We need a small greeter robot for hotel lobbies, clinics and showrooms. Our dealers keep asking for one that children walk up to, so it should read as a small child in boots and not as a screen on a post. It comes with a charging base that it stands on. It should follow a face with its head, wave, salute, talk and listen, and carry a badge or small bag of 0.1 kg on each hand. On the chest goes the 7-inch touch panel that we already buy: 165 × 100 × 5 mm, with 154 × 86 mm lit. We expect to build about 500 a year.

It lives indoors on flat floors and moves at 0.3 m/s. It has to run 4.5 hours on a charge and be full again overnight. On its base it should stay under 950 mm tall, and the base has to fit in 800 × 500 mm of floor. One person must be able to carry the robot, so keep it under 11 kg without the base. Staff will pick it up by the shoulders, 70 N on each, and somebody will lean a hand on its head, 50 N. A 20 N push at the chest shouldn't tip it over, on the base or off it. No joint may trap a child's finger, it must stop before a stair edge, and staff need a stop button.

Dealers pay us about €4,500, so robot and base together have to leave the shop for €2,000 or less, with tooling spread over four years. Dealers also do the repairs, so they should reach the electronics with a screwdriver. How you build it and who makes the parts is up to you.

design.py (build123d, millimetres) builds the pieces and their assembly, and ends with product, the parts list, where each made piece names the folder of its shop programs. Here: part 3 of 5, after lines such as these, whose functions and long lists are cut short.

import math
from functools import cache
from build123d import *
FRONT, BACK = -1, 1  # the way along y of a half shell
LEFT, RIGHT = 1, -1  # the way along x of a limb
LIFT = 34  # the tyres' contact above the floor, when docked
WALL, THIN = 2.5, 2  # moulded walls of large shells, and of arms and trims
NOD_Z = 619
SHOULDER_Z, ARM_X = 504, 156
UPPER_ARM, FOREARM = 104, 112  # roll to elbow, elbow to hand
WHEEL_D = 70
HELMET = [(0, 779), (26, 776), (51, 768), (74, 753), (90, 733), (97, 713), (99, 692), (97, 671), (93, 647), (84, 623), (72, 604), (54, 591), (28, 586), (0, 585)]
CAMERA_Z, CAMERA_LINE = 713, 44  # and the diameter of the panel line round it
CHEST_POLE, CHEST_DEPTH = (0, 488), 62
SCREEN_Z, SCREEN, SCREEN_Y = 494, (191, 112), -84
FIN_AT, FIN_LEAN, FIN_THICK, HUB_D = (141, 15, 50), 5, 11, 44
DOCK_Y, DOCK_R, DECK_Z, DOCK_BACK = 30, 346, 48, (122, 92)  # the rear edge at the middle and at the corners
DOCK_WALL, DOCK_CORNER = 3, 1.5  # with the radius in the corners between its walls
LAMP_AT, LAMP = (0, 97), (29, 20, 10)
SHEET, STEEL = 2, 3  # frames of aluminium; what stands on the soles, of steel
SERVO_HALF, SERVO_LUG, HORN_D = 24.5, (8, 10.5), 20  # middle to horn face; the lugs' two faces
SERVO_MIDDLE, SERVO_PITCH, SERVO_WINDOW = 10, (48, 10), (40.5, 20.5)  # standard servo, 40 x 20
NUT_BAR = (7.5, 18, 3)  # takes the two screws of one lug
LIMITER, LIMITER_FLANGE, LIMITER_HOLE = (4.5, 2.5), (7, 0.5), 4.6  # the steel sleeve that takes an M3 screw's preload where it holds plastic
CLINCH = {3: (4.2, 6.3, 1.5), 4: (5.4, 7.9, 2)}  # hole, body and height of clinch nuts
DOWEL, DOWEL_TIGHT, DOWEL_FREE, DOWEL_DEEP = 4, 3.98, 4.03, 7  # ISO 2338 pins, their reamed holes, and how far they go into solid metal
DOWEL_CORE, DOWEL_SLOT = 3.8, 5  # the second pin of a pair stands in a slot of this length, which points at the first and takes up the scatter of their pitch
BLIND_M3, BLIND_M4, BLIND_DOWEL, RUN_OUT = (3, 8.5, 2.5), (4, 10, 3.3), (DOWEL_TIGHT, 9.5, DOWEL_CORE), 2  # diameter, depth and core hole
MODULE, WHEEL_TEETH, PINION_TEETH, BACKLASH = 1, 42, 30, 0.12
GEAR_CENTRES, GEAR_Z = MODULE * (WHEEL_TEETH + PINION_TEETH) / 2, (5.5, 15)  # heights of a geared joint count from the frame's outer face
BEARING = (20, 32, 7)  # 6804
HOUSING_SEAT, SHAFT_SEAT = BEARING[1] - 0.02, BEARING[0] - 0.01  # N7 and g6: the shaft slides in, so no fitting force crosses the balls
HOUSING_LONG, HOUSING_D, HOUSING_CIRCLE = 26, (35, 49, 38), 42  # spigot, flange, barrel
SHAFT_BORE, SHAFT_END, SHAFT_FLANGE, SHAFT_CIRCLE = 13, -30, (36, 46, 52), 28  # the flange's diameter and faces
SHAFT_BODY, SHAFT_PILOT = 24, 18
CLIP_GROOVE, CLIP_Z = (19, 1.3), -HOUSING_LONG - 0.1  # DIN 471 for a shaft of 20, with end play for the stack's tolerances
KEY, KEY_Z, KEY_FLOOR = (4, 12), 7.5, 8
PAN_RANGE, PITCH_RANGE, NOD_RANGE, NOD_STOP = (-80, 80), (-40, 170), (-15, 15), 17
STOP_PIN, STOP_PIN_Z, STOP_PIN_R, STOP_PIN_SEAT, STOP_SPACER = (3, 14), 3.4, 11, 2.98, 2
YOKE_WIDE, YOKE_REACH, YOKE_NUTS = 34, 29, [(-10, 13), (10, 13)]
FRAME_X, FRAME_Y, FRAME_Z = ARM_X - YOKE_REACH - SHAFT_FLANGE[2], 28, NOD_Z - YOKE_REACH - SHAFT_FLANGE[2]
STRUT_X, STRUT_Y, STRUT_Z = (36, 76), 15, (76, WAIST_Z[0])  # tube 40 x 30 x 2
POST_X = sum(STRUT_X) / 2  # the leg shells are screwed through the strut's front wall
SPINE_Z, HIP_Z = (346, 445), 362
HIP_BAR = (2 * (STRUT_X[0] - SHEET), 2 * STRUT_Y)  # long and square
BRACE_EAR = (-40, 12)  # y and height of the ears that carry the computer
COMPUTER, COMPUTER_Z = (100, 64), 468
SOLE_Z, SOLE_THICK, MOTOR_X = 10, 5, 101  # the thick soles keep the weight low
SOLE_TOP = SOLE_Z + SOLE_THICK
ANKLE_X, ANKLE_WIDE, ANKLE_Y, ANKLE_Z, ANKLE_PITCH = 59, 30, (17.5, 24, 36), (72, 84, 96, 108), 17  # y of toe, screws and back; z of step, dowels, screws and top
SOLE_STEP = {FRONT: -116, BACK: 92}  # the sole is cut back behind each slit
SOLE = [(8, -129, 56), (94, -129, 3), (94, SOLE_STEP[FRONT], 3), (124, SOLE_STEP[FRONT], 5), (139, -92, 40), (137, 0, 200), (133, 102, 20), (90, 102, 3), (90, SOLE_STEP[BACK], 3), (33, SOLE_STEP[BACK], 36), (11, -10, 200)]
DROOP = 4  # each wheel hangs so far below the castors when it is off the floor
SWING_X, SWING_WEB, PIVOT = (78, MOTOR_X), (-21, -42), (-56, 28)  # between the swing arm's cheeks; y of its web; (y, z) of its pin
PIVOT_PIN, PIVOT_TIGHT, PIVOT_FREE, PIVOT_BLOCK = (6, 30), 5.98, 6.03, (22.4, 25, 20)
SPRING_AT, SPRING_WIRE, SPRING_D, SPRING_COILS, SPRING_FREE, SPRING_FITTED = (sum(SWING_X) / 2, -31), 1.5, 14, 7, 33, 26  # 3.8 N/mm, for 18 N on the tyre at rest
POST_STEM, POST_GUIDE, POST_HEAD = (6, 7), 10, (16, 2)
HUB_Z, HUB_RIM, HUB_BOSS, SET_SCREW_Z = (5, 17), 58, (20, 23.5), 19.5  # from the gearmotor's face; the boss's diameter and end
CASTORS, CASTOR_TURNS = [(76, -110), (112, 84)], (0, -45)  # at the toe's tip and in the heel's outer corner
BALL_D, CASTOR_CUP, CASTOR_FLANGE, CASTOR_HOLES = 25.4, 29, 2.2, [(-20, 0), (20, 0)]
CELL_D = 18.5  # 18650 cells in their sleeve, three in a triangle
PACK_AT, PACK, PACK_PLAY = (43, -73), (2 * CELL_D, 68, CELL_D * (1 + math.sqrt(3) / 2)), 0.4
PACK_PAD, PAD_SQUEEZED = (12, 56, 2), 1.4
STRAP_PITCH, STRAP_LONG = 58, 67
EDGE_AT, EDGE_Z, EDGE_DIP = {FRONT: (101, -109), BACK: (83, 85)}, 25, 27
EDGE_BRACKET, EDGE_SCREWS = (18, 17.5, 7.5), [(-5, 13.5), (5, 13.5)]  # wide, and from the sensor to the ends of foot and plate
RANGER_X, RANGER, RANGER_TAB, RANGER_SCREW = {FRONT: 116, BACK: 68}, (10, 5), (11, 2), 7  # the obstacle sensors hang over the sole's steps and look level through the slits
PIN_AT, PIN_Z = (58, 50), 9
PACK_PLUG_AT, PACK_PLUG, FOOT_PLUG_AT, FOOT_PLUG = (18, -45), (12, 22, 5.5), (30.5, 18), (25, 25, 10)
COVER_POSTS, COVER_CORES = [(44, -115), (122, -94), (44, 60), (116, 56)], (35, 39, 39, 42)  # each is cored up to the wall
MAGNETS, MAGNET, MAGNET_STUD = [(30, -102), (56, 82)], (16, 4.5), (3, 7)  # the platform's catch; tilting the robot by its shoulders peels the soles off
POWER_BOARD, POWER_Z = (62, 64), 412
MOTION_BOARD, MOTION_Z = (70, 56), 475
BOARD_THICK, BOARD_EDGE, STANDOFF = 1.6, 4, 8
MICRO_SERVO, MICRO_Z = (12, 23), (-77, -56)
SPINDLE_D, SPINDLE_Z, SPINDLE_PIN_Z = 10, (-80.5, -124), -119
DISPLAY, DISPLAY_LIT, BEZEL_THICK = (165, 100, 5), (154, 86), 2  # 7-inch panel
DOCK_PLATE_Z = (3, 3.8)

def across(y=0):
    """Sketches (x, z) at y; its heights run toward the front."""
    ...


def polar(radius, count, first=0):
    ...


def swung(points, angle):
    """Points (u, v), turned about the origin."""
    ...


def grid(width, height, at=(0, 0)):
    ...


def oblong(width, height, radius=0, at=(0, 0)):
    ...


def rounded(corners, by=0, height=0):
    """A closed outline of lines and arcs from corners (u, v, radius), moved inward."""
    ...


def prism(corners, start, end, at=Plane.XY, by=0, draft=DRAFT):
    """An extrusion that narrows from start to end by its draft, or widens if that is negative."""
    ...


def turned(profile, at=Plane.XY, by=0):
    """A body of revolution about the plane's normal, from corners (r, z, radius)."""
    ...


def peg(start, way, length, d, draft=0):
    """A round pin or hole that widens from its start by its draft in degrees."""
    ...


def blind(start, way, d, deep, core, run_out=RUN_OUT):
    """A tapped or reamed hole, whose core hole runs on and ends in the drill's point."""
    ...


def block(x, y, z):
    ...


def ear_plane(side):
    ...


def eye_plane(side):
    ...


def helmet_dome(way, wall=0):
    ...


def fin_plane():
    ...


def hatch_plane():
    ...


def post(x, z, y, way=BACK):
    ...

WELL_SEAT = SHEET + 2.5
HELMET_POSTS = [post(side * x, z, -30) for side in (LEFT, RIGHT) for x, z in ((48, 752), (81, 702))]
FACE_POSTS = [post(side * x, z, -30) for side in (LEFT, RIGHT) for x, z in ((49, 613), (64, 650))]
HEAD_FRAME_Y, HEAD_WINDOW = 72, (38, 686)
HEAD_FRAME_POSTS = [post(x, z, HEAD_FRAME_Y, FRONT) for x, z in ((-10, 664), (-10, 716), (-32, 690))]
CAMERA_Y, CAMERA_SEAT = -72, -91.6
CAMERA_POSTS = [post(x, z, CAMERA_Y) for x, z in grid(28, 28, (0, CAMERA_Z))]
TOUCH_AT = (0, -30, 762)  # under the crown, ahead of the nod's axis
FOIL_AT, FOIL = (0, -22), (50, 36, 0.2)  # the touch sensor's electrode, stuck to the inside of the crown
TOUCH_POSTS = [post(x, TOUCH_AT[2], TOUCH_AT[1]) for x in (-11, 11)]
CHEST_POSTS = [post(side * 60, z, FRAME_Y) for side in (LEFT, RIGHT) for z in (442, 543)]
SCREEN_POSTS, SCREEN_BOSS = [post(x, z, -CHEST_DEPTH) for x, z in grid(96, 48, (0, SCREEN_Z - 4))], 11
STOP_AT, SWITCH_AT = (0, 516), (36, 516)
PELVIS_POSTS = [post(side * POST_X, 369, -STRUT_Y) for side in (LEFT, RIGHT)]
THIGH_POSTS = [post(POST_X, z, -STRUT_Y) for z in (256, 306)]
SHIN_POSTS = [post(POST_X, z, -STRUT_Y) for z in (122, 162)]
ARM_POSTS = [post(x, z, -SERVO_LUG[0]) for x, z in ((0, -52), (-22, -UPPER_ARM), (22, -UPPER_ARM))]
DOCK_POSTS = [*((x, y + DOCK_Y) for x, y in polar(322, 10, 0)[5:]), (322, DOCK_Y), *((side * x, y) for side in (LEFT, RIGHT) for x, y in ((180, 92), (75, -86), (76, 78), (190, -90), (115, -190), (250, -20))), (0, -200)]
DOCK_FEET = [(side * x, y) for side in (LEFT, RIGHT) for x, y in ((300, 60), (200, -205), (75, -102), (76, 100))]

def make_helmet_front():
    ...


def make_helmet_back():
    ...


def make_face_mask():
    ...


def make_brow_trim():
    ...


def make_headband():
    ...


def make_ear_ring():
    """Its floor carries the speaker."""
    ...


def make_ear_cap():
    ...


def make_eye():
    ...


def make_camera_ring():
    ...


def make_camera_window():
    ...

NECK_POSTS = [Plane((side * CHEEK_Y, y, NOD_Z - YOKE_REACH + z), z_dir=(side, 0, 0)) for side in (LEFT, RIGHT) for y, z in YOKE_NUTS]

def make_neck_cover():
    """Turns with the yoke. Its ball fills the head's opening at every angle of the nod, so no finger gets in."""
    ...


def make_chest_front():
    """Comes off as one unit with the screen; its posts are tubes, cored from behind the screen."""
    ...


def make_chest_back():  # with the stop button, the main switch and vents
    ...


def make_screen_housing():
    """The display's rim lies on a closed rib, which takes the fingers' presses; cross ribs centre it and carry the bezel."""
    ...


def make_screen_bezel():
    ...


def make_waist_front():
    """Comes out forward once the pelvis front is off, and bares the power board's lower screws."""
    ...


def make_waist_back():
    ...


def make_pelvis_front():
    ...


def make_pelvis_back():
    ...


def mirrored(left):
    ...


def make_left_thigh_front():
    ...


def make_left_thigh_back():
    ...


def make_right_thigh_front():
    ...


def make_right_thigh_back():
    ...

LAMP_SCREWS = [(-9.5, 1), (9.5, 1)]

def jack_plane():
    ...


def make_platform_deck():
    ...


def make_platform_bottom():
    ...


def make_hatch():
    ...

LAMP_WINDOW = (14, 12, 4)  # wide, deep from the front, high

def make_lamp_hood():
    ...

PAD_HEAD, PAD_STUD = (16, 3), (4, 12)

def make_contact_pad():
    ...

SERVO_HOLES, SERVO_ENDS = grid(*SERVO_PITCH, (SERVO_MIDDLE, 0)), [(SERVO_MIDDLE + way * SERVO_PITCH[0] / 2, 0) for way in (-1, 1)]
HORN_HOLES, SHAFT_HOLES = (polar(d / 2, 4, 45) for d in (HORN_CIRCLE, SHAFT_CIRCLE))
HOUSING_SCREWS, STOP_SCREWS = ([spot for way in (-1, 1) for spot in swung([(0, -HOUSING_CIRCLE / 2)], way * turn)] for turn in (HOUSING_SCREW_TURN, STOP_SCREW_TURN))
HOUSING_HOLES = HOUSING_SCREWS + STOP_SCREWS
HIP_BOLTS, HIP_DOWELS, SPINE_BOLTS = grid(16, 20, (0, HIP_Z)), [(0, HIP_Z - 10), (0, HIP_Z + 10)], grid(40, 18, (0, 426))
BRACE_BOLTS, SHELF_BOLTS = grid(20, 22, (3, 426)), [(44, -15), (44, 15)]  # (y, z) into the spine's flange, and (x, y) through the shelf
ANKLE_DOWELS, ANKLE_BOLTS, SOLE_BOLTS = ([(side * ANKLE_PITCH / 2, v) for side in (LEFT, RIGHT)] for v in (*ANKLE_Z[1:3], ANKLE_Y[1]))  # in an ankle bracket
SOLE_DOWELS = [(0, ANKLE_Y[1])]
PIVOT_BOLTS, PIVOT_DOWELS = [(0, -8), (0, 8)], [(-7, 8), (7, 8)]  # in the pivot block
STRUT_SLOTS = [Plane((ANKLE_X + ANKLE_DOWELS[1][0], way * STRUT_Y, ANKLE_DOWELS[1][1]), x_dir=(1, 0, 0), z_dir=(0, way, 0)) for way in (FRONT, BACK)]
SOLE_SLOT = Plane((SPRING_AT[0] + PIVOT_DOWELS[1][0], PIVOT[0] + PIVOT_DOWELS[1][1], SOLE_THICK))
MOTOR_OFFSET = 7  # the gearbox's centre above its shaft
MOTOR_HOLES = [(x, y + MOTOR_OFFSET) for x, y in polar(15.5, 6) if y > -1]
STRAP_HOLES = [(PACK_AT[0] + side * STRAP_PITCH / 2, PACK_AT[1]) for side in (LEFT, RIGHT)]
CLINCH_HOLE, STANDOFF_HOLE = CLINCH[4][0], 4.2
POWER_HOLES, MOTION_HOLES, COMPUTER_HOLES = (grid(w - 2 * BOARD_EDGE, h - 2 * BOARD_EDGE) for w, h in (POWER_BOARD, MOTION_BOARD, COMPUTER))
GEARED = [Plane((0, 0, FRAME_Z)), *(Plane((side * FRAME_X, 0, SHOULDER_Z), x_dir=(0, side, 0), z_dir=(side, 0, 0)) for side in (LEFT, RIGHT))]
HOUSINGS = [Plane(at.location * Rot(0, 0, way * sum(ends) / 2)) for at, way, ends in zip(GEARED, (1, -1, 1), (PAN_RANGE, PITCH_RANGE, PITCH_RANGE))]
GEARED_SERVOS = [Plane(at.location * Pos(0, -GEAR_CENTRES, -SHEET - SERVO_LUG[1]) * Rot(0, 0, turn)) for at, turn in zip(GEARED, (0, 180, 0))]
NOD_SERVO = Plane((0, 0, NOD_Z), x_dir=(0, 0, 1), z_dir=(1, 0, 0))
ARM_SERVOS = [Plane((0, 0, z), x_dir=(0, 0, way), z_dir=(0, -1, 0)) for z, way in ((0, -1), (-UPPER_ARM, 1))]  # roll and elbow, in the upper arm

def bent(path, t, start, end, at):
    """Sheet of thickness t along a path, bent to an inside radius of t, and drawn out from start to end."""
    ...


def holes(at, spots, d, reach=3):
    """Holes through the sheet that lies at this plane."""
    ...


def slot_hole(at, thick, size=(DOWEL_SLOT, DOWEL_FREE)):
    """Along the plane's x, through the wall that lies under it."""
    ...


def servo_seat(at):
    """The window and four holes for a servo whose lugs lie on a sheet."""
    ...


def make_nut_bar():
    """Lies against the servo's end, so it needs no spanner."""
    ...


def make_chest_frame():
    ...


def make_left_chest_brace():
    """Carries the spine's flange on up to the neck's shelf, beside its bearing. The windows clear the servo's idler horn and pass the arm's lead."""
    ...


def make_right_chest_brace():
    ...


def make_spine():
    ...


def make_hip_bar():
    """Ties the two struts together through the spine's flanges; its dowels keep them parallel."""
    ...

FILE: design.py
def strut_holes():
    """(place, way in, diameter) in the left strut's walls. The wide ones pass the shells' screw wells, and the hip screws with their driver."""
    (inner, outer), posts = STRUT_X, [at.origin.Z for at in (*SHIN_POSTS, *THIGH_POSTS, PELVIS_POSTS[0])]
    hip = [((x, y, z), (way, 0, 0), d) for x, way, spots, d in ((inner, 1, HIP_BOLTS, 4.5), (inner, 1, HIP_DOWELS, DOWEL_FREE), (outer, -1, HIP_BOLTS, 8.5)) for y, z in spots]
    ankle = [((ANKLE_X + u, way * STRUT_Y, z), (0, -way, 0), d) for way in (FRONT, BACK) for spots, d in ((ANKLE_BOLTS, CLINCH_HOLE), (ANKLE_DOWELS[:1], DOWEL_FREE), (ANKLE_DOWELS[1:], DOWEL_CORE)) for u, z in spots]
    return hip + ankle + [((POST_X, way * STRUT_Y, z), (0, -way, 0), d) for way, d in ((FRONT, 5), (BACK, 12)) for z in posts]


@cache
def make_left_strut():
    wide, deep, slots = STRUT_X[1] - STRUT_X[0], 2 * STRUT_Y, [slot_hole(at, SHEET) for at in STRUT_SLOTS]
    with BuildPart() as piece:
        with BuildSketch(Plane((POST_X, 0, STRUT_Z[0]))):
            Rectangle(wide, deep)
            Rectangle(wide - 2 * SHEET, deep - 2 * SHEET, mode=Mode.SUBTRACT)
        extrude(amount=STRUT_Z[1] - STRUT_Z[0])
        add([peg(at, way, SHEET, d) for at, way, d in strut_holes()], mode=Mode.SUBTRACT)
        add(slots, mode=Mode.SUBTRACT)
    return piece.part


def make_right_strut():
    return mirrored(make_left_strut())


def make_ankle_bracket():
    """One before and one behind each strut; they straddle the wheel's motor."""
    h, (toe, _, back), (step, *_, top) = STEEL / 2, ANKLE_Y, ANKLE_Z
    path = [(toe, SOLE_TOP + h), (back - h, SOLE_TOP + h), (back - h, step - h), (STRUT_Y + h, step - h), (STRUT_Y + h, top)]
    with BuildPart() as piece:
        add(bent(path, STEEL, -ANKLE_WIDE / 2, ANKLE_WIDE / 2, Plane.YZ))
        foot, flange = Plane.XY.offset(SOLE_TOP + h), across(STRUT_Y + h)
        add([*holes(foot, SOLE_BOLTS, CLINCH_HOLE), *holes(foot, SOLE_DOWELS, DOWEL_TIGHT), *holes(flange, ANKLE_BOLTS, 4.5), *holes(flange, ANKLE_DOWELS, DOWEL_TIGHT)], mode=Mode.SUBTRACT)
    return piece.part


def motor_plane(side):
    return Plane((side * MOTOR_X, 0, WHEEL_D / 2 - DROOP), x_dir=(0, side, 0), z_dir=(side, 0, 0))

@cache
def make_left_swing_arm():
    """Carries the gearmotor. It trails its pin, so driving forward presses the tyre down. The spring stands on its web, which lands on the sole when the wheel hangs."""
    h, (inner, outer), (rear, _), face = STEEL / 2, SWING_X, SWING_WEB, motor_plane(LEFT)
    low, high, end = SOLE_TOP + 2 * STEEL + 0.5, PIVOT[1] + 7, PIVOT[0] - 7
    with BuildPart() as piece:
        add(bent([(inner - h, high), (inner - h, SOLE_TOP + h), (outer + h, SOLE_TOP + h), (outer + h, high)], STEEL, *(-y for y in SWING_WEB), across()))
        add(prism([(rear, low), (end, low, 6), (end, high, 6), (rear, high)], inner - STEEL, inner, Plane.YZ, draft=0))
        add(prism([(20, low, 4), (end, low, 6), (end, high, 6), (-14, 57, 8), (20, 57, 12)], outer, outer + STEEL, Plane.YZ, draft=0))
        add([*holes(face, [(0, 0)], 12.3, 4), *holes(face, MOTOR_HOLES, 3.4, 4), *holes(Plane.YZ.offset(SPRING_AT[0]), [PIVOT], PIVOT_TIGHT, PIVOT_PIN[1])], mode=Mode.SUBTRACT)
        with BuildSketch(Plane((SPRING_AT[0], SPRING_AT[1] - 0.9, SOLE_TOP))):
            SlotOverall(POST_STEM[0] + 2.8, POST_STEM[0] + 1, rotation=90)
        extrude(amount=STEEL, mode=Mode.SUBTRACT)
    return piece.part


def make_right_swing_arm():
    return mirrored(make_left_swing_arm())


def swing_range():
    """Degrees until the swing arm's web meets the shoulder of the spring's post."""
    behind, below = SPRING_AT[1] - PIVOT[0] + POST_GUIDE / 2, PIVOT[1] - SOLE_TOP - POST_STEM[1]
    return round(math.degrees(math.asin((PIVOT[1] - SOLE_TOP - STEEL) / math.hypot(behind, below)) - math.atan2(below, behind)), 1)


def make_pivot_block():
    wide, long, high = PIVOT_BLOCK
    with BuildPart() as piece:
        with BuildSketch():
            Rectangle(wide, long)
        extrude(amount=high)
        add(holes(Plane.YZ, [(0, PIVOT[1] - SOLE_TOP)], PIVOT_FREE, wide), mode=Mode.SUBTRACT)
        add([*(blind((x, y, 0), (0, 0, 1), *BLIND_M4) for x, y in PIVOT_BOLTS), *holes(Plane.XY, PIVOT_DOWELS, DOWEL_TIGHT, high)], mode=Mode.SUBTRACT)
    return piece.part


def make_wheel_spring():
    with BuildPart() as piece:
        with BuildSketch():
            Circle(SPRING_D / 2)
            Circle(SPRING_D / 2 - SPRING_WIRE, mode=Mode.SUBTRACT)
        extrude(amount=SPRING_FITTED)
    return piece.part


def edge_seat():
    """The face of the toe's edge bracket; the sensor looks along -z."""
    return Plane((0, 0, EDGE_Z - SOLE_TOP), x_dir=(1, 0, 0), z_dir=(0, *swung([(1, 0)], EDGE_DIP)[0]))


def make_edge_bracket():
    h, (wide, foot, plate), seat = STEEL / 2, EDGE_BRACKET, edge_seat()
    tip = seat.from_local_coords((0, -plate, h))
    heel = tip.Y + (tip.Z - h) * math.tan(math.radians(EDGE_DIP))
    with BuildPart() as piece:
        add(bent([(foot, h), (heel, h), (tip.Y, tip.Z)], STEEL, -wide / 2, wide / 2, Plane.YZ))
        add([*holes(seat.offset(h), [(0, 0)], 8, h), *holes(Plane.XY.offset(h), EDGE_SCREWS, 3)], mode=Mode.SUBTRACT)
    return piece.part


def sole_blank():
    """A key reaches the wheel's set screw through the tyre's window."""
    ankle_bolts, ankle_dowels = ([(ANKLE_X + u, way * v) for way in (FRONT, BACK) for u, v in spots] for spots in (SOLE_BOLTS, SOLE_DOWELS))
    pivot_bolts, pivot_dowels = ([(SPRING_AT[0] + u, PIVOT[0] + v) for u, v in spots] for spots in (PIVOT_BOLTS, PIVOT_DOWELS))
    edge_screws = [(x + u, y - way * v) for way, (x, y) in EDGE_AT.items() for u, v in EDGE_SCREWS]
    taps = [(x + u, y + v) for (x, y), turn in zip(CASTORS, CASTOR_TURNS) for u, v in swung(CASTOR_HOLES, turn)]
    taps += [*STRAP_HOLES, *((x, SOLE_STEP[way] - way * RANGER_SCREW) for way, x in RANGER_X.items())]
    with BuildPart() as piece:
        with BuildSketch():
            add(Face(rounded(SOLE)))
            with Locations((MOTOR_X + (HUB_Z[0] + HUB_BOSS[1]) / 2, 0)):
                RectangleRounded(HUB_BOSS[1] - HUB_Z[0] + 4, 64, 3, mode=Mode.SUBTRACT)
            for spots, d in ((CASTORS, CASTOR_CUP + 0.4), (taps, 3), (ankle_bolts + pivot_bolts, 4.5), (ankle_dowels + pivot_dowels[:1], DOWEL_FREE), (pivot_dowels[1:], DOWEL_CORE), ([*COVER_POSTS, *edge_screws, SPRING_AT], 3.4), ([PIN_AT], 8)):
                with Locations(*spots):
                    Circle(d / 2, mode=Mode.SUBTRACT)
        extrude(amount=SOLE_THICK)
    return piece.part


def make_sole_plate():
    """Turned over for the right foot."""
    slot = slot_hole(SOLE_SLOT, SOLE_THICK)
    with BuildPart() as piece:
        add(sole_blank())
        add(slot, mode=Mode.SUBTRACT)
    return piece.part


STRAP_Z = PACK[2] + PAD_SQUEEZED  # under its top


def make_pack_strap():
    """Presses the pack down through a foam pad; two fingers keep it from sliding out."""
    (x, y), z, h = ((size + SHEET) / 2 + PACK_PLAY for size in PACK[:2]), STRAP_Z + SHEET / 2, SHEET / 2
    with BuildPart() as piece:
        add(bent([(-STRAP_LONG / 2, h), (-x, h), (-x, z), (x, z), (x, h), (STRAP_LONG / 2, h)], SHEET, -8, 8, across()))
        add(bent([(-y, z - 14), (-y, z), (y, z), (y, z - 14)], SHEET, -6, 6, Plane.YZ))
        add(holes(Plane.XY, [(u - PACK_AT[0], 0) for u, _ in STRAP_HOLES], 3.4), mode=Mode.SUBTRACT)
    return piece.part


def make_yoke():
    """Takes both horns of a servo, and its cheeks spring to take up the bends' tolerance. Clinch nuts in them carry the armour or the neck cover."""
    x, r = SERVO_HALF + SHEET / 2, YOKE_WIDE / 2
    with BuildPart() as piece:
        add(bent([(-x, YOKE_REACH), (-x, SHEET / 2), (x, SHEET / 2), (x, YOKE_REACH)], SHEET, -r, r, across()))
        for side in (LEFT, RIGHT):
            cheek = Plane.YZ.offset(side * x)
            add(holes(cheek, [(0, YOKE_REACH)], YOKE_WIDE, SHEET / 2))
            add([*holes(cheek, [(u, v + YOKE_REACH) for u, v in HORN_HOLES], 3.4), *holes(cheek, YOKE_NUTS, CLINCH[3][0])], mode=Mode.SUBTRACT)
        add([*holes(Plane.XY, [(0, 0)], SHAFT_PILOT + 0.2), *holes(Plane.XY, SHAFT_HOLES, 3.4)], mode=Mode.SUBTRACT)
    return piece.part


def make_head_frame():
    """Its two toes meet the edges of the yoke's web just past the nod's range, and there take a hand's weight off the servo."""
    x, y, edge, web = SERVO_LUG[0] - SHEET / 2, HEAD_FRAME_Y - SHEET / 2, YOKE_WIDE / 2, -YOKE_REACH
    toe = [(u, NOD_Z + v) for u, v in swung([(edge, web + 4), (edge, web - 0.5), (edge + 8, web - 0.5)], NOD_STOP)]
    outline = [*((-u, v) for u, v in toe[::-1]), *toe, (y - 8, 654), (y - 8, 726), (40, 726), (-15, 664, 10)]
    with BuildPart() as piece:
        add(prism(outline, x - SHEET / 2, x + SHEET / 2, Plane.YZ, draft=0))
        add(bent([(x, y - 9), (x, y), (-42, y)], SHEET, 654, 726, Plane.XY))
        add([*servo_seat(NOD_SERVO), *holes(across(y), [(at.origin.X, at.origin.Z) for at in HEAD_FRAME_POSTS], 3.4), *holes(Plane.YZ.offset(x), [HEAD_WINDOW], 26)], mode=Mode.SUBTRACT)
    return piece.part


def make_arm_plate():
    """Carries the servos of roll and elbow; the upper arm's halves are screwed through it."""
    flat = across(-SERVO_LUG[0])
    with BuildPart() as piece:
        with BuildSketch(flat):
            add(Face(rounded([(-14.5, 18.5, 8), (-14.5, 12 - UPPER_ARM, 5), (-28, 7 - UPPER_ARM, 5), (-28, -7 - UPPER_ARM, 5), (-12, -20 - UPPER_ARM, 6), (12, -20 - UPPER_ARM, 6), (28, -7 - UPPER_ARM, 5), (28, 7 - UPPER_ARM, 5), (14.5, 12 - UPPER_ARM, 5), (14.5, 18.5, 8)])))
        extrude(amount=SHEET, dir=(0, 1, 0))
        add([*(cut for at in ARM_SERVOS for cut in servo_seat(at)), *holes(flat, [(at.origin.X, at.origin.Z) for at in ARM_POSTS], 5)], mode=Mode.SUBTRACT)
    return piece.part


def board(size, spots):
    with BuildPart() as piece:
        with BuildSketch():
            RectangleRounded(*size, 2)
            with Locations(*spots):
                Circle(1.6, mode=Mode.SUBTRACT)
        extrude(amount=BOARD_THICK)
    return piece.part


def make_power_board():
    return board(POWER_BOARD, POWER_HOLES)


def make_motion_board():
    return board(MOTION_BOARD, MOTION_HOLES)


# ---------------------------------------------------------------- turned pieces, with outlines as (r, z)
LEAD_IN = 0.5
HOUSING_FLANGE, HOUSING_LAND = 7, 29


def housing_outlines():
    (spigot_r, flange, barrel), seat, c, z = (d / 2 for d in HOUSING_D), HOUSING_SEAT / 2, 0.3, -SHEET - HOUSING_FLANGE
    outside = [(spigot_r - c, 0), (spigot_r, -c), (spigot_r, -SHEET), (flange - c, -SHEET), (flange, -SHEET - c), (flange, z), (barrel, z), (barrel, -HOUSING_LONG)]
    inside = [(seat + c, 0), (seat, -c), (seat, -BEARING[2]), (HOUSING_LAND / 2, -BEARING[2]), (HOUSING_LAND / 2, BEARING[2] - HOUSING_LONG), (seat, BEARING[2] - HOUSING_LONG), (seat, c - HOUSING_LONG), (seat + c, -HOUSING_LONG)]
    return outside, inside


def make_bearing_housing():
    outside, inside = housing_outlines()
    with BuildPart() as piece:
        add(turned(outside + inside[::-1]))
        add(holes(Plane.XY, HOUSING_HOLES, 3, 10), mode=Mode.SUBTRACT)
    return piece.part


def shaft_outline():
    (d, z0, z1), seat, c, groove = SHAFT_FLANGE, SHAFT_SEAT / 2, LEAD_IN, CLIP_Z - CLIP_GROOVE[1]
    return [(seat - c, SHAFT_END), (seat, SHAFT_END + c), (seat, groove), (CLIP_GROOVE[0] / 2, groove), (CLIP_GROOVE[0] / 2, CLIP_Z), (seat, CLIP_Z), (seat, GEAR_Z[1]), (SHAFT_BODY / 2, GEAR_Z[1]), (SHAFT_BODY / 2, z0), (d / 2, z0), (d / 2, z1), (SHAFT_PILOT / 2, z1), (SHAFT_PILOT / 2, z1 + SHEET - c), (SHAFT_PILOT / 2 - c, z1 + SHEET)]


def key_outline(start, end):
    return prism(oblong(KEY[0], KEY[1], KEY[0] / 2, (0, KEY_Z)), -start, -end, across(), draft=0)


def make_hollow_shaft():
    """Both mouths of the bore are chamfered for the cables."""
    r, end, c = SHAFT_BORE / 2, SHAFT_FLANGE[2] + SHEET, LEAD_IN
    with BuildPart() as piece:
        add(turned([*shaft_outline(), (r + c, end), (r, end - c), (r, SHAFT_END + c), (r + c, SHAFT_END)]))
        add([key_outline(KEY_FLOOR, 13), *holes(Plane.XY.offset(SHAFT_FLANGE[2] - 3), SHAFT_HOLES, 3, 3.5)], mode=Mode.SUBTRACT)
    return piece.part


def gear_outline(teeth):
    """Involute teeth of 20 degrees; one stands on +x."""
    pitch = MODULE * teeth / 2
    base, root, tip = pitch * math.cos(math.radians(20)), pitch - 1.25 * MODULE, pitch + MODULE

    def half(r):
        angle = math.acos(min(base / r, 1))
        return (math.pi * MODULE / 2 - BACKLASH) / (2 * pitch) + math.tan(math.radians(20)) - math.radians(20) - math.tan(angle) + angle

    def spot(r, angle):
        return Vector(r * math.cos(angle), r * math.sin(angle))
    edges = []
    for k in range(teeth):
        middle, following = (2 * math.pi * j / teeth for j in (k, k + 1))
        rising, falling = ([spot(r, middle + side * half(r)) for r in (root, pitch, tip)] for side in (-1, 1))
        edges += [Edge.make_three_point_arc(*rising), Edge.make_line(rising[2], falling[2]), Edge.make_three_point_arc(*falling[::-1]), Edge.make_line(falling[0], spot(root, following - half(root)))]
    return Face(Wire(edges))


GEAR_HUB, GEAR_BORE, GEAR_KEYWAY = ((23, 0.5), 35), BEARING[0] + 0.02, 12.3  # the step that bears on the inner ring, and the hub
HORN_Z = SERVO_HALF - SHEET - SERVO_LUG[1]
PINION_HUB, PINION_CUP = (24, 12.5), HORN_D + 0.1  # the hub's diameter, and where the teeth end


def make_gear_wheel():
    """The pin in its hub meets a stop screw 108 degrees each way, so the servo's encoder, which spans 128 each way, never wraps."""
    ((step_d, step), hub), bore = GEAR_HUB, GEAR_BORE / 2
    with BuildPart() as piece:
        with BuildSketch(Plane.XY.offset(GEAR_Z[0])):
            add(gear_outline(WHEEL_TEETH), rotation=90)
        extrude(amount=GEAR_Z[1] - GEAR_Z[0])
        add(turned([(0, 0), (step_d / 2, 0), (step_d / 2, step), (hub / 2, step), (hub / 2, GEAR_Z[0]), (0, GEAR_Z[0])]))
        add([turned([(0, 0), (bore, 0), (bore, GEAR_Z[1] - LEAD_IN), (bore + LEAD_IN, GEAR_Z[1]), (0, GEAR_Z[1])]), block((-KEY[0] / 2, KEY[0] / 2), (0, GEAR_KEYWAY), (0, GEAR_Z[1]))], mode=Mode.SUBTRACT)
        add(peg((0, 0, STOP_PIN_Z), (0, -1, 0), hub, STOP_PIN_SEAT), mode=Mode.SUBTRACT)
    return piece.part


def make_pinion():
    """Cupped over the servo's horn, which centres it."""
    with BuildPart() as piece:
        with BuildSketch(Plane.XY.offset(GEAR_Z[0])):
            add(gear_outline(PINION_TEETH))
        extrude(amount=PINION_HUB[1] - GEAR_Z[0])
        add(peg((0, 0, GEAR_Z[1]), (0, 0, -1), GEAR_Z[1] - PINION_HUB[1], PINION_HUB[0]))
        add([peg((0, 0, HORN_Z), (0, 0, -1), 10, PINION_CUP), *holes(Plane.XY.offset(HORN_Z), HORN_HOLES, 3.4, 4), peg((0, 0, HORN_Z - 1), (0, 0, 1), 10, 6)], mode=Mode.SUBTRACT)
    return piece.part


HUB_BORE, HUB_DISH, SHAFT_FLAT = 6, (52, 2), 2.5


def make_wheel_hub():
    """Dished over the gearbox's bush, so that the tyre runs close to it; the set screw stands in a boss outside the tyre."""
    (z0, z1), r, c, (boss_d, end) = HUB_Z, HUB_RIM / 2, LEAD_IN, HUB_BOSS
    dish, floor = HUB_DISH[0] / 2, z0 + HUB_DISH[1]
    with BuildPart() as piece:
        add(turned([(HUB_BORE / 2, end), (boss_d / 2, end), (boss_d / 2, z1), (r - c, z1), (r, z1 - c), (r, z0 + c), (r - c, z0), (dish, z0), (dish, floor), (HUB_BORE / 2, floor)]))
        add(peg((0, 0, SET_SCREW_Z), (0, 1, 0), boss_d, 4), mode=Mode.SUBTRACT)
    return piece.part


SPINDLE_COLLAR, SPINDLE_JOURNAL, WRIST_RING = (14, 2.5), (-87.7, -100.2), (20, SPINDLE_D + 0.2, 3.5)
SPLINE = (4.8, 3)
SPLINE_TEETH, SPLINE_ROOT, SPLINE_LONG = 21, 4.3, 2.5  # the micro servo's output
SPINDLE_WEB, SPINDLE_BORE = 1.5, 4.2


def spline_outline():
    tips, roots = polar(SPLINE[0] / 2, SPLINE_TEETH), polar(SPLINE_ROOT / 2, SPLINE_TEETH, 180 / SPLINE_TEETH)
    return [corner for tooth in zip(tips, roots) for corner in tooth]


def spindle_outline():
    (top, end), r, c, (collar, thick), (high, low) = SPINDLE_Z, SPINDLE_D / 2, LEAD_IN, SPINDLE_COLLAR, SPINDLE_JOURNAL
    collars = [corner for z in (high + thick, low) for corner in ((r, z), (collar / 2, z), (collar / 2, z - thick), (r, z - thick))]
    return [(r - c, top), (r, top - c), *collars, (r, end + c), (r - c, end)]


def make_wrist_spindle():
    """The forearm's halves close between its two collars, which take every pull and push on the hand; the micro servo's spline only turns it."""
    (top, end), r, outside = SPINDLE_Z, SPINDLE_D / 2, spindle_outline()
    floor = top - SPLINE[1]
    inside = [(SPINDLE_BORE / 2, end), (SPINDLE_BORE / 2, floor - SPINDLE_WEB), (1.1, floor - SPINDLE_WEB), (1.1, floor), (SPLINE_ROOT / 2, floor), (SPLINE_ROOT / 2, top)]
    with BuildPart() as piece:
        add(turned(outside + inside))
        add([prism(spline_outline(), top - SPLINE_LONG, top, draft=0), *holes(across(), [(0, SPINDLE_PIN_Z)], 3, r + 1)], mode=Mode.SUBTRACT)
    return piece.part


def make_wrist_ring():
    """The dark ring between cuff and hand."""
    outside, bore, high = WRIST_RING
    with BuildPart() as piece:
        with BuildSketch():
            Circle(outside / 2)
            Circle(bore / 2, mode=Mode.SUBTRACT)
        extrude(amount=high)
    return piece.part


def spring_post_outline():
    (stem, shoulder), (head, thick), seat = POST_STEM, POST_HEAD, STEEL + SPRING_FITTED
    return [(stem / 2, 0), (stem / 2, shoulder), (POST_GUIDE / 2, shoulder), (POST_GUIDE / 2, seat), (head / 2, seat), (head / 2, seat + thick)]


def make_spring_post():
    """Its head is the wheel spring's upper seat, and its shoulder ends the swing arm's rise."""
    outline = spring_post_outline()
    with BuildPart() as piece:
        add(turned([(0, 0), *outline, (0, outline[-1][1])]))
        add(blind((0, 0, 0), (0, 0, 1), *BLIND_M3), mode=Mode.SUBTRACT)
    return piece.part


# ---------------------------------------------------------------- bought parts, to their sizes
def solid(*parts, less=()):
    with BuildPart() as piece:
        add(list(parts))
        if less:
            add(list(less), mode=Mode.SUBTRACT)
    return piece.part


def rod(d, z0, z1, at=(0, 0)):
    return peg((*at, z0), (0, 0, 1), z1 - z0, d)


def slab(wide, long, z0, z1, radius=0, at=(0, 0)):
    return prism(oblong(wide, long, radius, at), z0, z1, draft=0)


def hexagon(flats, z0, z1):
    return prism(polar(flats / math.sqrt(3), 6), z0, z1, draft=0)


@cache
def button_screw(d, long):
    """ISO 7380."""
    r, h = 0.95 * d, 0.55 * d
    return solid(turned([(0, -long), (0.385 * d, -long), (d / 2, 0.12 * d - long), (d / 2, 0), (r, 0), (r, 0.15 * h), (0.4 * d, h), (0, h)]), less=[hexagon(2 if d == 3 else 2.5, 0.4 * h, h)])


@cache
def tapping_screw(d, long):
    r, h = 0.95 * d, 0.83 * d
    cross = [slab(*size, 0.45 * h, h) for size in ((d, 0.22 * d), (0.22 * d, d))]
    return solid(turned([(0, -long), (0.1 * d, -long), (d / 2, 0.8 * d - long), (d / 2, 0), (r, 0), (r, 0.58 * h), (0.62 * d, h), (0, h)]), less=cross)


CAP_HEAD, SUNK_HEAD = (5.5, 3), (6.72, 1.86)  # ISO 4762 and ISO 10642, M3


def countersink(at=(0, 0), z=0, way=1):
    d, high = SUNK_HEAD
    return peg((*at, z), (0, 0, -way), high, d, -45)


def make_castor_screw():
    return solid(rod(3, -6, 0), countersink(), less=[hexagon(2, -1.2, 0)])


def make_stop_screw():
    return solid(rod(3, -10, 0), rod(CAP_HEAD[0], 0, CAP_HEAD[1]), less=[hexagon(2.5, 1.4, CAP_HEAD[1])])


@cache
def dowel(d, long):
    """ISO 2338."""
    r, c = d / 2, 0.1 * d
    return solid(turned([(0, 0), (r - c, 0), (r, c), (r, long - c), (r - c, long), (0, long)]))


def make_spline_screw():
    return solid(rod(2, -6, 0), rod(3.8, 0, 2), less=[hexagon(1.5, 0.9, 2)])


def make_set_screw():
    return solid(turned([(0, -6), (1.55, -6), (2, -5.5), (2, 0), (0, 0)]), less=[hexagon(2, -2.5, 0)])


@cache
def clinch_nut(m):
    shank, body, high = CLINCH[m]
    return solid(rod(shank, -0.9, 0), rod(body, 0, high), less=[rod(m, -1, high)])


def nut(d, flats, high):
    return solid(hexagon(flats, 0, high), less=[rod(d, 0, high)])


def ring(bore, outside, high):
    return solid(rod(outside, 0, high), less=[rod(bore, 0, high)])


def make_limiter():
    """Stands on the metal that its screw goes into."""
    (d, long), (flange, thick) = LIMITER, LIMITER_FLANGE
    return solid(rod(d, 0, long), rod(flange, long, long + thick), less=[rod(3.3, 0, long + thick)])


def bearing_ring(inner):
    bore, outside, wide = BEARING
    edge, race, c = (bore if inner else outside) / 2, (bore + outside) / 4 - 1.1, 0.3 if inner else -0.3
    return solid(turned([(race, 0), (edge + c, 0), (edge, 0.3), (edge, wide - 0.3), (edge + c, wide), (race, wide)]))


def make_circlip():
    return solid(rod(23.6, 0, 1.2), less=[rod(CLIP_GROOVE[0], 0, 2), slab(3, 10, 0, 2, 0, (0, 11))])


def make_key():
    return solid(key_outline(KEY_FLOOR, KEY_FLOOR + KEY[0]))


def make_servo_case():
    sockets = [block((16, 26), sorted((side * 7, side * 11)), (-16, -11)) for side in (1, -1)]
    body = [slab(40, 20, -20.5, 17.5, 1.5, (SERVO_MIDDLE, 0)), slab(54, 18, *SERVO_LUG, 2, (SERVO_MIDDLE, 0)), rod(13, 17, 19)]
    return solid(*body, less=[rod(6.1, -21, 20), *(rod(3.4, 7, 11, at) for at in SERVO_HOLES), *sockets])


def make_servo_output():
    h = SERVO_HALF
    return solid(rod(6, -h, h), rod(HORN_D, 20, h), rod(HORN_D, -h, -21), rod(9, 19.1, 20), rod(9, -21, -20.6), less=[rod(3, -h, h, at) for at in HORN_HOLES])


def make_micro_servo_case():
    (wide, long), (low, high) = MICRO_SERVO, MICRO_Z
    return solid(slab(wide, long, low, high, 1, (0, (long - wide) / 2)), rod(wide - 0.5, low - 3, low), less=[rod(SPLINE[0] + 0.1, low - 3, low + 5), rod(7.1, low + 1, low + 3)])


def make_micro_servo_output():
    low, end = MICRO_Z[0], SPINDLE_Z[0] - SPLINE[1]
    teeth = prism(spline_outline(), SPINDLE_Z[0] - SPLINE_LONG + 0.2, SPINDLE_Z[0] + 0.2, draft=0)
    return solid(rod(SPLINE_ROOT - 0.2, end, low), teeth, rod(SPLINE[0], SPINDLE_Z[0] + 0.2, low + 4.9), rod(7, low + 1.05, low + 2.95), less=[rod(2, end, end + 6)])


def make_gearmotor_case():
    at = (0, MOTOR_OFFSET)
    return solid(rod(37, -24, 0, at), rod(33, -47, -24, at), rod(26, -59, -47, at), rod(12, 0, 6), less=[rod(6.05, -12, 6), rod(9.1, -8, -4), *(rod(3, -5, 0, at) for at in MOTOR_HOLES)])


def make_gearmotor_shaft():
    """6 mm D-shaft."""
    return solid(rod(6, -11.9, 22), rod(9, -7.95, -4.05), less=[block((-4, 4), (SHAFT_FLAT, 4), (6.5, 23))])


def make_tyre():
    return solid(turned([(HUB_RIM / 2, HUB_Z[0]), (WHEEL_D / 2, HUB_Z[0], 4), (WHEEL_D / 2, HUB_Z[1], 4), (HUB_RIM / 2, HUB_Z[1])]))


BALL_Z = BALL_D / 2
CASTOR_FOOT = SOLE_Z - CASTOR_FLANGE - BALL_Z  # the flange's underside, from the ball's centre


def make_castor_cup():
    """Sunk into the sole; only its bevelled flange lies below."""
    (ear, _), top = CASTOR_HOLES[1], CASTOR_FOOT + CASTOR_FLANGE
    flange = prism([(ear + 10, 0, 6), (0, 21, 17), (-ear - 10, 0, 6), (0, -21, 17)], top, CASTOR_FOOT, draft=0.7)
    screws = [cut for at in CASTOR_HOLES for cut in (rod(3.4, CASTOR_FOOT, top, at), countersink(at, CASTOR_FOOT, -1))]
    return solid(rod(CASTOR_CUP, top, BALL_D / 2 + 2.5), flange, less=[Solid.make_sphere(BALL_D / 2 + 0.1), *screws])


def make_castor_ball():
    return solid(Solid.make_sphere(BALL_D / 2))


def make_battery_pack():
    r = CELL_D / 2
    half = r * (1 + math.sqrt(3))
    cells = prism([(-half, 0, r), (half, 0, r), (0, half * math.sqrt(3), r)], -PACK[1] / 2, PACK[1] / 2, across(), draft=0)
    return solid(cells.fillet(2.5, [e for e in cells.edges() if abs(e.center().Y) > 1]))


def make_pack_pad():
    """Drawn at its free thickness."""
    return solid(slab(*PACK_PAD[:2], STRAP_Z - PACK_PAD[2], STRAP_Z))


M8_TAIL = 14  # where the lead leaves an edge sensor or a charging pin


def make_edge_sensor():
    return solid(rod(8, -2, M8_TAIL), hexagon(11, STEEL, STEEL + 3), less=[rod(5, -2, -1.5)])


def make_obstacle_sensor():
    """Looks along -y; its tab lies on the sole."""
    (wide, deep), (long, thick) = RANGER, RANGER_TAB
    head, tab = (block((-wide / 2, wide / 2), y, (z, thick)) for y, z in (((-deep, 0), 0.5 - SOLE_THICK), ((0, long), 0)))
    return solid(head, tab, less=[rod(3.4, 0, thick, (0, RANGER_SCREW)), prism(oblong(7, 3, 1.4, (0, -1)), deep - 0.4, deep, across(), draft=0)])


def make_charging_pin():
    """A sprung pin in an insulating M8 body, drawn pressed in by 1.5."""
    return solid(rod(8, 0, M8_TAIL), hexagon(11, SOLE_THICK, SOLE_THICK + 3), turned([(0, PIN_Z - SOLE_Z), (1.5, PIN_Z - SOLE_Z), (2, PIN_Z - SOLE_Z + 0.7), (2, 0), (0, 0)]))


def make_dock_magnet():
    return solid(rod(MAGNET[0], 0, MAGNET[1]), rod(MAGNET_STUD[0], -MAGNET_STUD[1], 0))


def make_display():
    wide, high, thick = DISPLAY
    return solid(slab(wide, high, -thick, 0, 1), slab(DISPLAY_LIT[0] - 0.4, DISPLAY_LIT[1] - 0.4, 0, BEZEL_THICK - 0.2, 0.5))


COMPUTER_PLUGS = {name: 7 * (k - 3.5) for k, name in enumerate(("right microphone", "supply", "right speaker", "camera", "touch", "left speaker", "link", "left microphone"))}


def make_computer():
    """Its sockets open downward along the lower edge, and the ribbon's upward."""
    t, edge = BOARD_THICK, COMPUTER[1] / 2 - 2.5
    chips = [slab(24, 24, t, t + 4, 0, (-26, 4)), slab(12, 9, t, t + 1.2, 0, (18, 8)), slab(12, 9, t, t + 1.2, 0, (18, -4))]
    sockets = [slab(24, 5, t, t + 2, 0, (0, edge)), *(slab(6, 5, t, t + 3.4, 0, (x, -edge)) for x in COMPUTER_PLUGS.values())]
    return solid(slab(*COMPUTER, 0, t, 2), *chips, *sockets, less=[rod(3.2, 0, t, at) for at in COMPUTER_HOLES])


def make_camera():
    """32 x 32 board with a wide-angle M12 lens."""
    lens = turned([(0, 0), (7, 0), (7, 12), (13.4, 14), (13.4, 20), (12, 20), (6, 18.8), (4.5, 19.2), (0, 20)])
    return solid(slab(32, 32, -1.2, 0, 1), slab(17, 17, 0, 7), lens, slab(9, 4, -4.5, -1.2, 0, (0, -12)), less=[rod(2.4, -2, 1, at) for at in grid(28, 28)])


def make_touch_sensor():
    return solid(slab(28, 10, -1.2, 0, 1), slab(6, 4, -4, -1.2), less=[rod(2.4, -2, 1, (x, 0)) for x in (-11, 11)])


@cache
def make_touch_foil():
    """Follows the helmet's inner face."""
    crown = helmet_dome(FRONT, WALL) & slab(*FOIL[:2], TOUCH_AT[2] - 15, HELMET[0][1], 0, FOIL_AT)
    return solid(crown, less=[helmet_dome(FRONT, WALL + FOIL[2])])


def make_speaker():
    return solid(turned([(0, -12), (11, -12), (11, -5), (18, -2), (20, -2), (20, 0), (17, 0), (6, -2.5), (0, -1.5)]))


def make_stop_button():
    return solid(rod(16, -12, 0), slab(12, 10, -26, -12), rod(19, 0, 3), rod(10, 3, 7), turned([(0, 7), (12, 7), (12, 14, 4), (0, 16)]))


def make_main_switch():
    return solid(slab(19, 12.7, -11, 0), slab(7.8, 4.8, -17.1, -11), slab(21, 15, 0, 2), prism([(-8.3, 2), (8.3, 2), (8.3, 5.1), (-8.3, 3)], -5, 5, across(), draft=0))


def make_jack():
    return solid(rod(6.5, -13, -8), rod(8, -8, 0), rod(10, 0, 2), less=[rod(5.6, -7, 2) - rod(2.1, -7, 0)])


def make_charge_lamp():
    wide, deep, high = LAMP_WINDOW
    return solid(slab(wide - 0.3, deep - 0.4, 0, high - 0.1, 2.5, (0, (deep - LAMP[1]) / 2)))


def make_pack_plug():
    """Both halves, mated."""
    wide, long, high = PACK_PLUG
    return solid(prism(oblong(wide, high, 2, (0, high / 2)), -long / 2, long / 2, across(), draft=0))


def make_foot_plug():
    """Both halves, mated, with the latch on top."""
    wide, long, high = FOOT_PLUG
    return solid(slab(wide, long, 0, high, 0.5), slab(4, 12, high, high + 2.5))


def make_rubber_foot():
    return solid(turned([(0, -3), (8.4, -3), (10, 0), (0, 0)]))


# ---------------------------------------------------------------- places
SIDES = (LEFT, RIGHT)
UP = Pos(0, 0, LIFT)
FLIP = Rot(180, 0, 0)
POWER_AT, MOTION_AT = (Plane((0, y - STANDOFF, z), x_dir=(1, 0, 0), z_dir=(0, -1, 0)) for y, z in ((FRAME_Y, POWER_Z), (FRAME_Y + SHEET, MOTION_Z)))
COMPUTER_AT = Plane((0, BRACE_EAR[0] + SHEET - STANDOFF, COMPUTER_Z), x_dir=(1, 0, 0), z_dir=(0, -1, 0))
# Where the plugs stand on the two boards
POWER_PLUGS = {"left pack": (24.5, -6.5), "right pack": (-24.5, -6.5), "charge": (-17, -27), "drives": (23, 14), "stop": (15, 27), "switch": (4, 27), "computer": (-17, 27), "status": (-7, 27)}
MOTION_PLUGS = {"supply": (0, -22), "left arm": (21, -23.5), "right arm": (-21, -23.5), "shoulders": (11.5, -23.5), "neck": (-11.5, -23.5),
                "left wheel": (30, 0), "right wheel": (-30, 0), "left sensors": (19, 23), "right sensors": (-19, 23), "computer": (5.5, 23), "status": (-5, 23)}


def put(plane, height=0):
    """The place of a piece that stands on a plane of the robot."""
    return UP * plane.location * Pos(0, 0, height)


def aim(point, way):
    """The place of a screw on the robot, with its head toward way."""
    return put(Plane(point, z_dir=way))


def on(place, spots, height, turn=Location()):
    return [place * Pos(u, v, height) * turn for u, v in spots]


def copies(name, group, count=1):
    """The copies of a piece that belong to one of its groups, counted from 0."""
    return [f"{name}-{group * count + k + 1}" for k in range(count)]

if __name__ == "__main__":
    geared, housings = ([put(at) for at in planes] for planes in (GEARED, HOUSINGS))
    yokes = [at * Pos(0, 0, SHAFT_FLANGE[2]) for at in geared]
    arms = [UP * Pos(side * ARM_X, 0, SHOULDER_Z) for side in SIDES]
    hoods = [arms[0], arms[1] * Rot(0, 0, 180)]
    cheeks = [at * post(reach - YOKE_REACH, z, way * (SERVO_HALF + SHEET), way).location for at in hoods for way in (FRONT, BACK) for z, reach in YOKE_NUTS]
    neck_posts = [put(at) for at in NECK_POSTS]
    elbows = [at * Pos(0, 0, -UPPER_ARM) for at in arms]
    hands = [at * Pos(0, 0, -FOREARM) for at in elbows]
    pinions = [at * Pos(0, -GEAR_CENTRES, 0) for at in geared]
    # Servos: pan, left and right pitch, nod, left and right roll, left and right elbow
    servos = [*map(put, GEARED_SERVOS), put(NOD_SERVO), *(arm * at.location for at in ARM_SERVOS for arm in arms)]
    motors = [put(motor_plane(side)) for side in SIDES]
    elbow_horns = [at for place in servos[6:] for turn in (Location(), FLIP) for at in on(place * turn, HORN_HOLES, SERVO_HALF)]
    hand_posts = [at * post(0, SPINDLE_PIN_Z, SPINDLE_D / 2).location for at in elbows]
    on_limiter = Pos(0, 0, LIMITER[1] + LIMITER_FLANGE[1])
    castors = [UP * Pos(side * x, y, BALL_Z) * Rot(0, 0, side * turn) for side in SIDES for (x, y), turn in zip(CASTORS, CASTOR_TURNS)]
    packs, pivots, spring_posts, pack_plugs, foot_plugs = ([UP * Pos(side * x, y, SOLE_TOP) for side in SIDES] for x, y in (PACK_AT, (SPRING_AT[0], PIVOT[0]), SPRING_AT, PACK_PLUG_AT, FOOT_PLUG_AT))
    ankles = [UP * Pos(side * ANKLE_X, 0, 0) * Rot(0, 0, turn) for side in SIDES for turn in (180, 0)]
    lookouts = [UP * Pos(side * x, y, SOLE_TOP) * Rot(0, 0, 90 + 90 * way) for side in SIDES for way, (x, y) in EDGE_AT.items()]
    rangers = [UP * Pos(side * x, SOLE_STEP[way], SOLE_TOP) * Rot(0, 0, 90 + 90 * way) for side in SIDES for way, x in RANGER_X.items()]
    edge_sensors = [at * edge_seat().location for at in lookouts]
    fin_left = put(fin_plane())
    fin_right = put(Plane((-FIN_AT[0], *FIN_AT[1:]), x_dir=(0, -1, 0), z_dir=(-fin_plane().z_dir.X, 0, fin_plane().z_dir.Z)))
    screen = put(Plane((0, SCREEN_Y + BEZEL_THICK, SCREEN_Z), x_dir=(1, 0, 0), z_dir=(0, -1, 0)))
    lens = put(post(0, CAMERA_Z, CAMERA_SEAT, FRONT))
    boards = [(put(POWER_AT), POWER_HOLES), (put(MOTION_AT), MOTION_HOLES)]
    back_panel = across(CHEST_DEPTH).location
    lamp = Pos(*LAMP_AT, DECK_Z + 1.5)
    pads = [Pos(side * PIN_AT[0], PIN_AT[1], LIFT + PIN_Z - PAD_HEAD[1]) for side in SIDES]
    magnets = [UP * Pos(side * x, y, SOLE_Z - MAGNET[1]) for side in SIDES for x, y in MAGNETS]
    mirror_x = lambda at, side: Plane((side * at.origin.X, at.origin.Y, at.origin.Z), z_dir=at.z_dir)
    lugs = [SERVO_LUG[0] - SHEET * (k > 2) for k in range(len(servos))]  # under lug and sheet
    m3x5, m3x6, m3x8, m3x12, m4x6, m4x8, m4x10, m4x12 = (button_screw(d, long) for d, lengths in ((3, (5, 6, 8, 12)), (4, (6, 8, 10, 12))) for long in lengths)
    cover_screw, shin_screw, long_screw, short_screw, small_screw = (tapping_screw(*size) for size in ((2.9, 32), (2.9, 25), (2.9, 13), (2.9, 9.5), (2.2, 6.5)))
    once = cache(lambda make: make())

    assembly = Compound(children=[
        Location() * make_platform_deck(),  # Platform deck-1
        Pos(0, 0, DOCK_PLATE_Z[0]) * make_platform_bottom(),  # Platform bottom-1
        hatch_plane().offset(-2).location * make_hatch(),  # Hatch-1
        lamp * make_lamp_hood(),  # Lamp hood-1
        lamp * make_charge_lamp(),  # Charge lamp-1
        *[at * m3x8 for at in on(lamp, LAMP_SCREWS, -DOCK_WALL, FLIP)],  # Hood screw
        *[at * once(make_contact_pad) for at in pads],  # Contact pad
        *[at * Pos(0, 0, -DOCK_WALL) * FLIP * nut(4, 7, 3.2) for at in pads],  # Pad nut
        *[at * once(make_dock_magnet) for at in magnets],  # Dock magnet
        *[at * Pos(0, 0, -DOCK_WALL) * FLIP * ring(3.2, 7, 0.5) for at in magnets],  # Magnet washer
        *[at * Pos(0, 0, -DOCK_WALL - 0.5) * FLIP * nut(3, 5.5, 2.4) for at in magnets],  # Magnet nut
        jack_plane().location * make_jack(),  # Supply jack-1
        jack_plane().offset(-DOCK_WALL - 0.05).location * FLIP * nut(8, 13, 4),  # Jack nut-1
        *[at * short_screw for at in on(Location(), DOCK_POSTS, DOCK_PLATE_Z[0], FLIP)],  # Platform screw
        *[at * once(make_rubber_foot) for at in on(Location(), DOCK_FEET, DOCK_PLATE_Z[0])],  # Rubber foot

        UP * make_chest_frame(),  # Chest frame-1
        UP * make_spine(),  # Spine-1
        UP * make_left_strut(),  # Left strut-1
        UP * make_right_strut(),  # Right strut-1
        *[aim((x, FRAME_Y - SHEET, z), (0, -1, 0)) * clinch_nut(4) for x, z in SPINE_BOLTS],  # Frame nut
        *[aim((x, FRAME_Y + SHEET, z), (0, 1, 0)) * m4x6 for x, z in SPINE_BOLTS],  # Spine screw
        UP * make_left_chest_brace(),  # Left chest brace-1
        UP * make_right_chest_brace(),  # Right chest brace-1
        *[aim((side * (STRUT_X[0] - SHEET), y, z), (-side, 0, 0)) * clinch_nut(4) for side in SIDES for y, z in BRACE_BOLTS],  # Brace nut
        *[aim((side * (STRUT_X[0] + SHEET), y, z), (side, 0, 0)) * m4x6 for side in SIDES for y, z in BRACE_BOLTS],  # Brace screw
        *[aim((side * x, y, FRAME_Z - 2 * SHEET), (0, 0, -1)) * clinch_nut(4) for side in SIDES for x, y in SHELF_BOLTS],  # Shelf nut
        *[aim((side * x, y, FRAME_Z), (0, 0, 1)) * m4x6 for side in SIDES for x, y in SHELF_BOLTS],  # Shelf screw
        UP * Pos(0, 0, HIP_Z) * make_hip_bar(),  # Hip bar-1
        *[aim((side * (HIP_BAR[0] / 2 - DOWEL_DEEP), y, z), (side, 0, 0)) * dowel(DOWEL, 12) for side in SIDES for y, z in HIP_DOWELS],  # Hip dowel
        *[aim((side * (STRUT_X[0] + SHEET), y, z), (side, 0, 0)) * m4x12 for side in SIDES for y, z in HIP_BOLTS],  # Hip screw
        *[at * post(x, z, STRUT_Y - SHEET, FRONT).location * clinch_nut(4) for at in ankles for x, z in ANKLE_BOLTS],  # Ankle nut
        *[at * post(x, z, STRUT_Y + STEEL).location * m4x8 for at in ankles for x, z in ANKLE_BOLTS],  # Ankle screw
        put(POWER_AT) * make_power_board(),  # Power board-1
        put(MOTION_AT) * make_motion_board(),  # Motion board-1
        *[at * ring(3, STANDOFF_HOLE, STANDOFF) for place, spots in boards for at in on(place, spots, -STANDOFF)],  # Standoff
        *[at * m3x6 for place, spots in boards for at in on(place, spots, BOARD_THICK)],  # Board screw

        *[at * once(make_bearing_housing) for at in housings],  # Bearing housing
        *[at * m3x8 for place in housings for at in on(place, HOUSING_SCREWS, 0)],  # Housing screw
        *[at * ring(3.2, 6, STOP_SPACER) for place in housings for at in on(place, STOP_SCREWS, 0)],  # Stop spacer
        *[at * once(make_stop_screw) for place in housings for at in on(place, STOP_SCREWS, STOP_SPACER)],  # Stop screw
        *[at * Pos(0, 0, z) * bearing_ring(False) for at in geared for z in (-BEARING[2], -HOUSING_LONG)],  # Outer ring
        *[at * Pos(0, 0, z) * bearing_ring(True) for at in geared for z in (-BEARING[2], -HOUSING_LONG)],  # Inner ring
        *[at * once(make_hollow_shaft) for at in geared],  # Hollow shaft
        *[at * once(make_key) for at in geared],  # Key
        *[at * once(make_gear_wheel) for at in geared],  # Gear wheel
        *[at * post(0, STOP_PIN_Z, -STOP_PIN_R, FRONT).location * dowel(*STOP_PIN) for at in geared],  # Stop pin
        *[at * Pos(0, 0, CLIP_Z - 1.2) * once(make_circlip) for at in geared],  # Circlip
        *[at * once(make_pinion) for at in pinions],  # Pinion
        *[at * m3x6 for place in pinions for at in on(place, HORN_HOLES, GEAR_Z[1])],  # Pinion screw
        *[at * once(make_yoke) for at in yokes],  # Yoke
        *[at * m3x8 for place in yokes for at in on(place, SHAFT_HOLES, SHEET)],  # Yoke screw
        *[at * once(make_servo_case) for at in servos],  # Servo case
        *[at * once(make_servo_output) for at in servos],  # Servo output
        *[at * once(make_nut_bar) for place, z in zip(servos, lugs) for at in on(place, SERVO_ENDS, z - NUT_BAR[2])],  # Nut bar
        *[at * m3x8 for place, z in zip(servos, lugs) for at in on(place, SERVO_HOLES, z + SHEET + SERVO_LUG[1] - SERVO_LUG[0])],  # Servo screw
        *[at * m3x5 for place in servos[3:6] for turn in (Location(), FLIP) for at in on(place * turn, HORN_HOLES, SERVO_HALF + SHEET)],  # Horn screw

        UP * make_neck_cover(),  # Neck cover-1
        *[at * Pos(0, 0, -CLINCH[3][2]) * clinch_nut(3) for at in neck_posts],  # Neck nut
        *[at * once(make_limiter) for at in neck_posts],  # Neck sleeve
        *[at * on_limiter * m3x6 for at in neck_posts],  # Neck screw
        UP * make_head_frame(),  # Head frame-1
        UP * make_helmet_back(),  # Helmet back-1
        UP * make_helmet_front(),  # Helmet front-1
        UP * make_face_mask(),  # Face-1
        UP * make_brow_trim(),  # Brow trim-1
        UP * make_headband(),  # Headband-1
        *[put(at, SHEET) * long_screw for at in HEAD_FRAME_POSTS],  # Head frame screw
        *[put(at, WELL_SEAT) * long_screw for at in HELMET_POSTS + FACE_POSTS],  # Helmet screw
        *[put(eye_plane(side)) * once(make_eye) for side in SIDES],  # Eye
        *[put(ear_plane(side)) * once(make_ear_ring) for side in SIDES],  # Ear ring
        *[put(ear_plane(side), 5.5) * once(make_ear_cap) for side in SIDES],  # Ear cap
        *[put(ear_plane(side), 3.5) * once(make_speaker) for side in SIDES],  # Speaker
        lens * make_camera_ring(),  # Camera ring-1
        lens * Pos(0, 0, 0.8) * make_camera_window(),  # Camera window-1
        UP * Pos(0, CAMERA_Y, CAMERA_Z) * Rot(90, 0, 0) * make_camera(),  # Camera-1
        UP * Pos(TOUCH_AT) * Rot(90, 0, 0) * make_touch_sensor(),  # Touch sensor-1
        UP * make_touch_foil(),  # Touch foil-1
        *[put(at, 1.2) * small_screw for at in CAMERA_POSTS + TOUCH_POSTS],  # Sensor screw

        UP * make_chest_front(),  # Chest front-1
        UP * make_chest_back(),  # Chest back-1
        *[put(at, WELL_SEAT) * long_screw for at in CHEST_POSTS],  # Chest screw
        UP * back_panel * Pos(*STOP_AT) * FLIP * make_stop_button(),  # Stop button-1
        UP * back_panel * Pos(*STOP_AT, WALL) * nut(16, 19, 3),  # Stop button nut-1
        UP * back_panel * Pos(*SWITCH_AT) * FLIP * make_main_switch(),  # Main switch-1
        UP * make_screen_housing(),  # Screen housing-1
        *[put(at, WALL) * short_screw for at in SCREEN_POSTS],  # Screen screw
        put(COMPUTER_AT) * make_computer(),  # Computer-1
        *[at * ring(3, STANDOFF_HOLE, STANDOFF) for at in on(put(COMPUTER_AT), COMPUTER_HOLES[::-1], -STANDOFF)],  # Computer standoff
        *[at * m3x6 for at in on(put(COMPUTER_AT), COMPUTER_HOLES, BOARD_THICK)],  # Computer screw
        screen * make_display(),  # Display-1
        screen * make_screen_bezel(),  # Screen bezel-1
        UP * make_waist_front(),  # Waist front-1
        UP * make_waist_back(),  # Waist back-1
        UP * make_pelvis_front(),  # Pelvis front-1
        UP * make_pelvis_back(),  # Pelvis back-1
        *[put(at, WELL_SEAT) * long_screw for at in PELVIS_POSTS],  # Pelvis screw

        UP * make_left_thigh_front(),  # Left thigh front-1
        UP * make_left_thigh_back(),  # Left thigh back-1
        UP * make_right_thigh_front(),  # Right thigh front-1
        UP * make_right_thigh_back(),  # Right thigh back-1
        *[put(mirror_x(at, side), WELL_SEAT) * long_screw for side in SIDES for at in THIGH_POSTS],  # Thigh screw
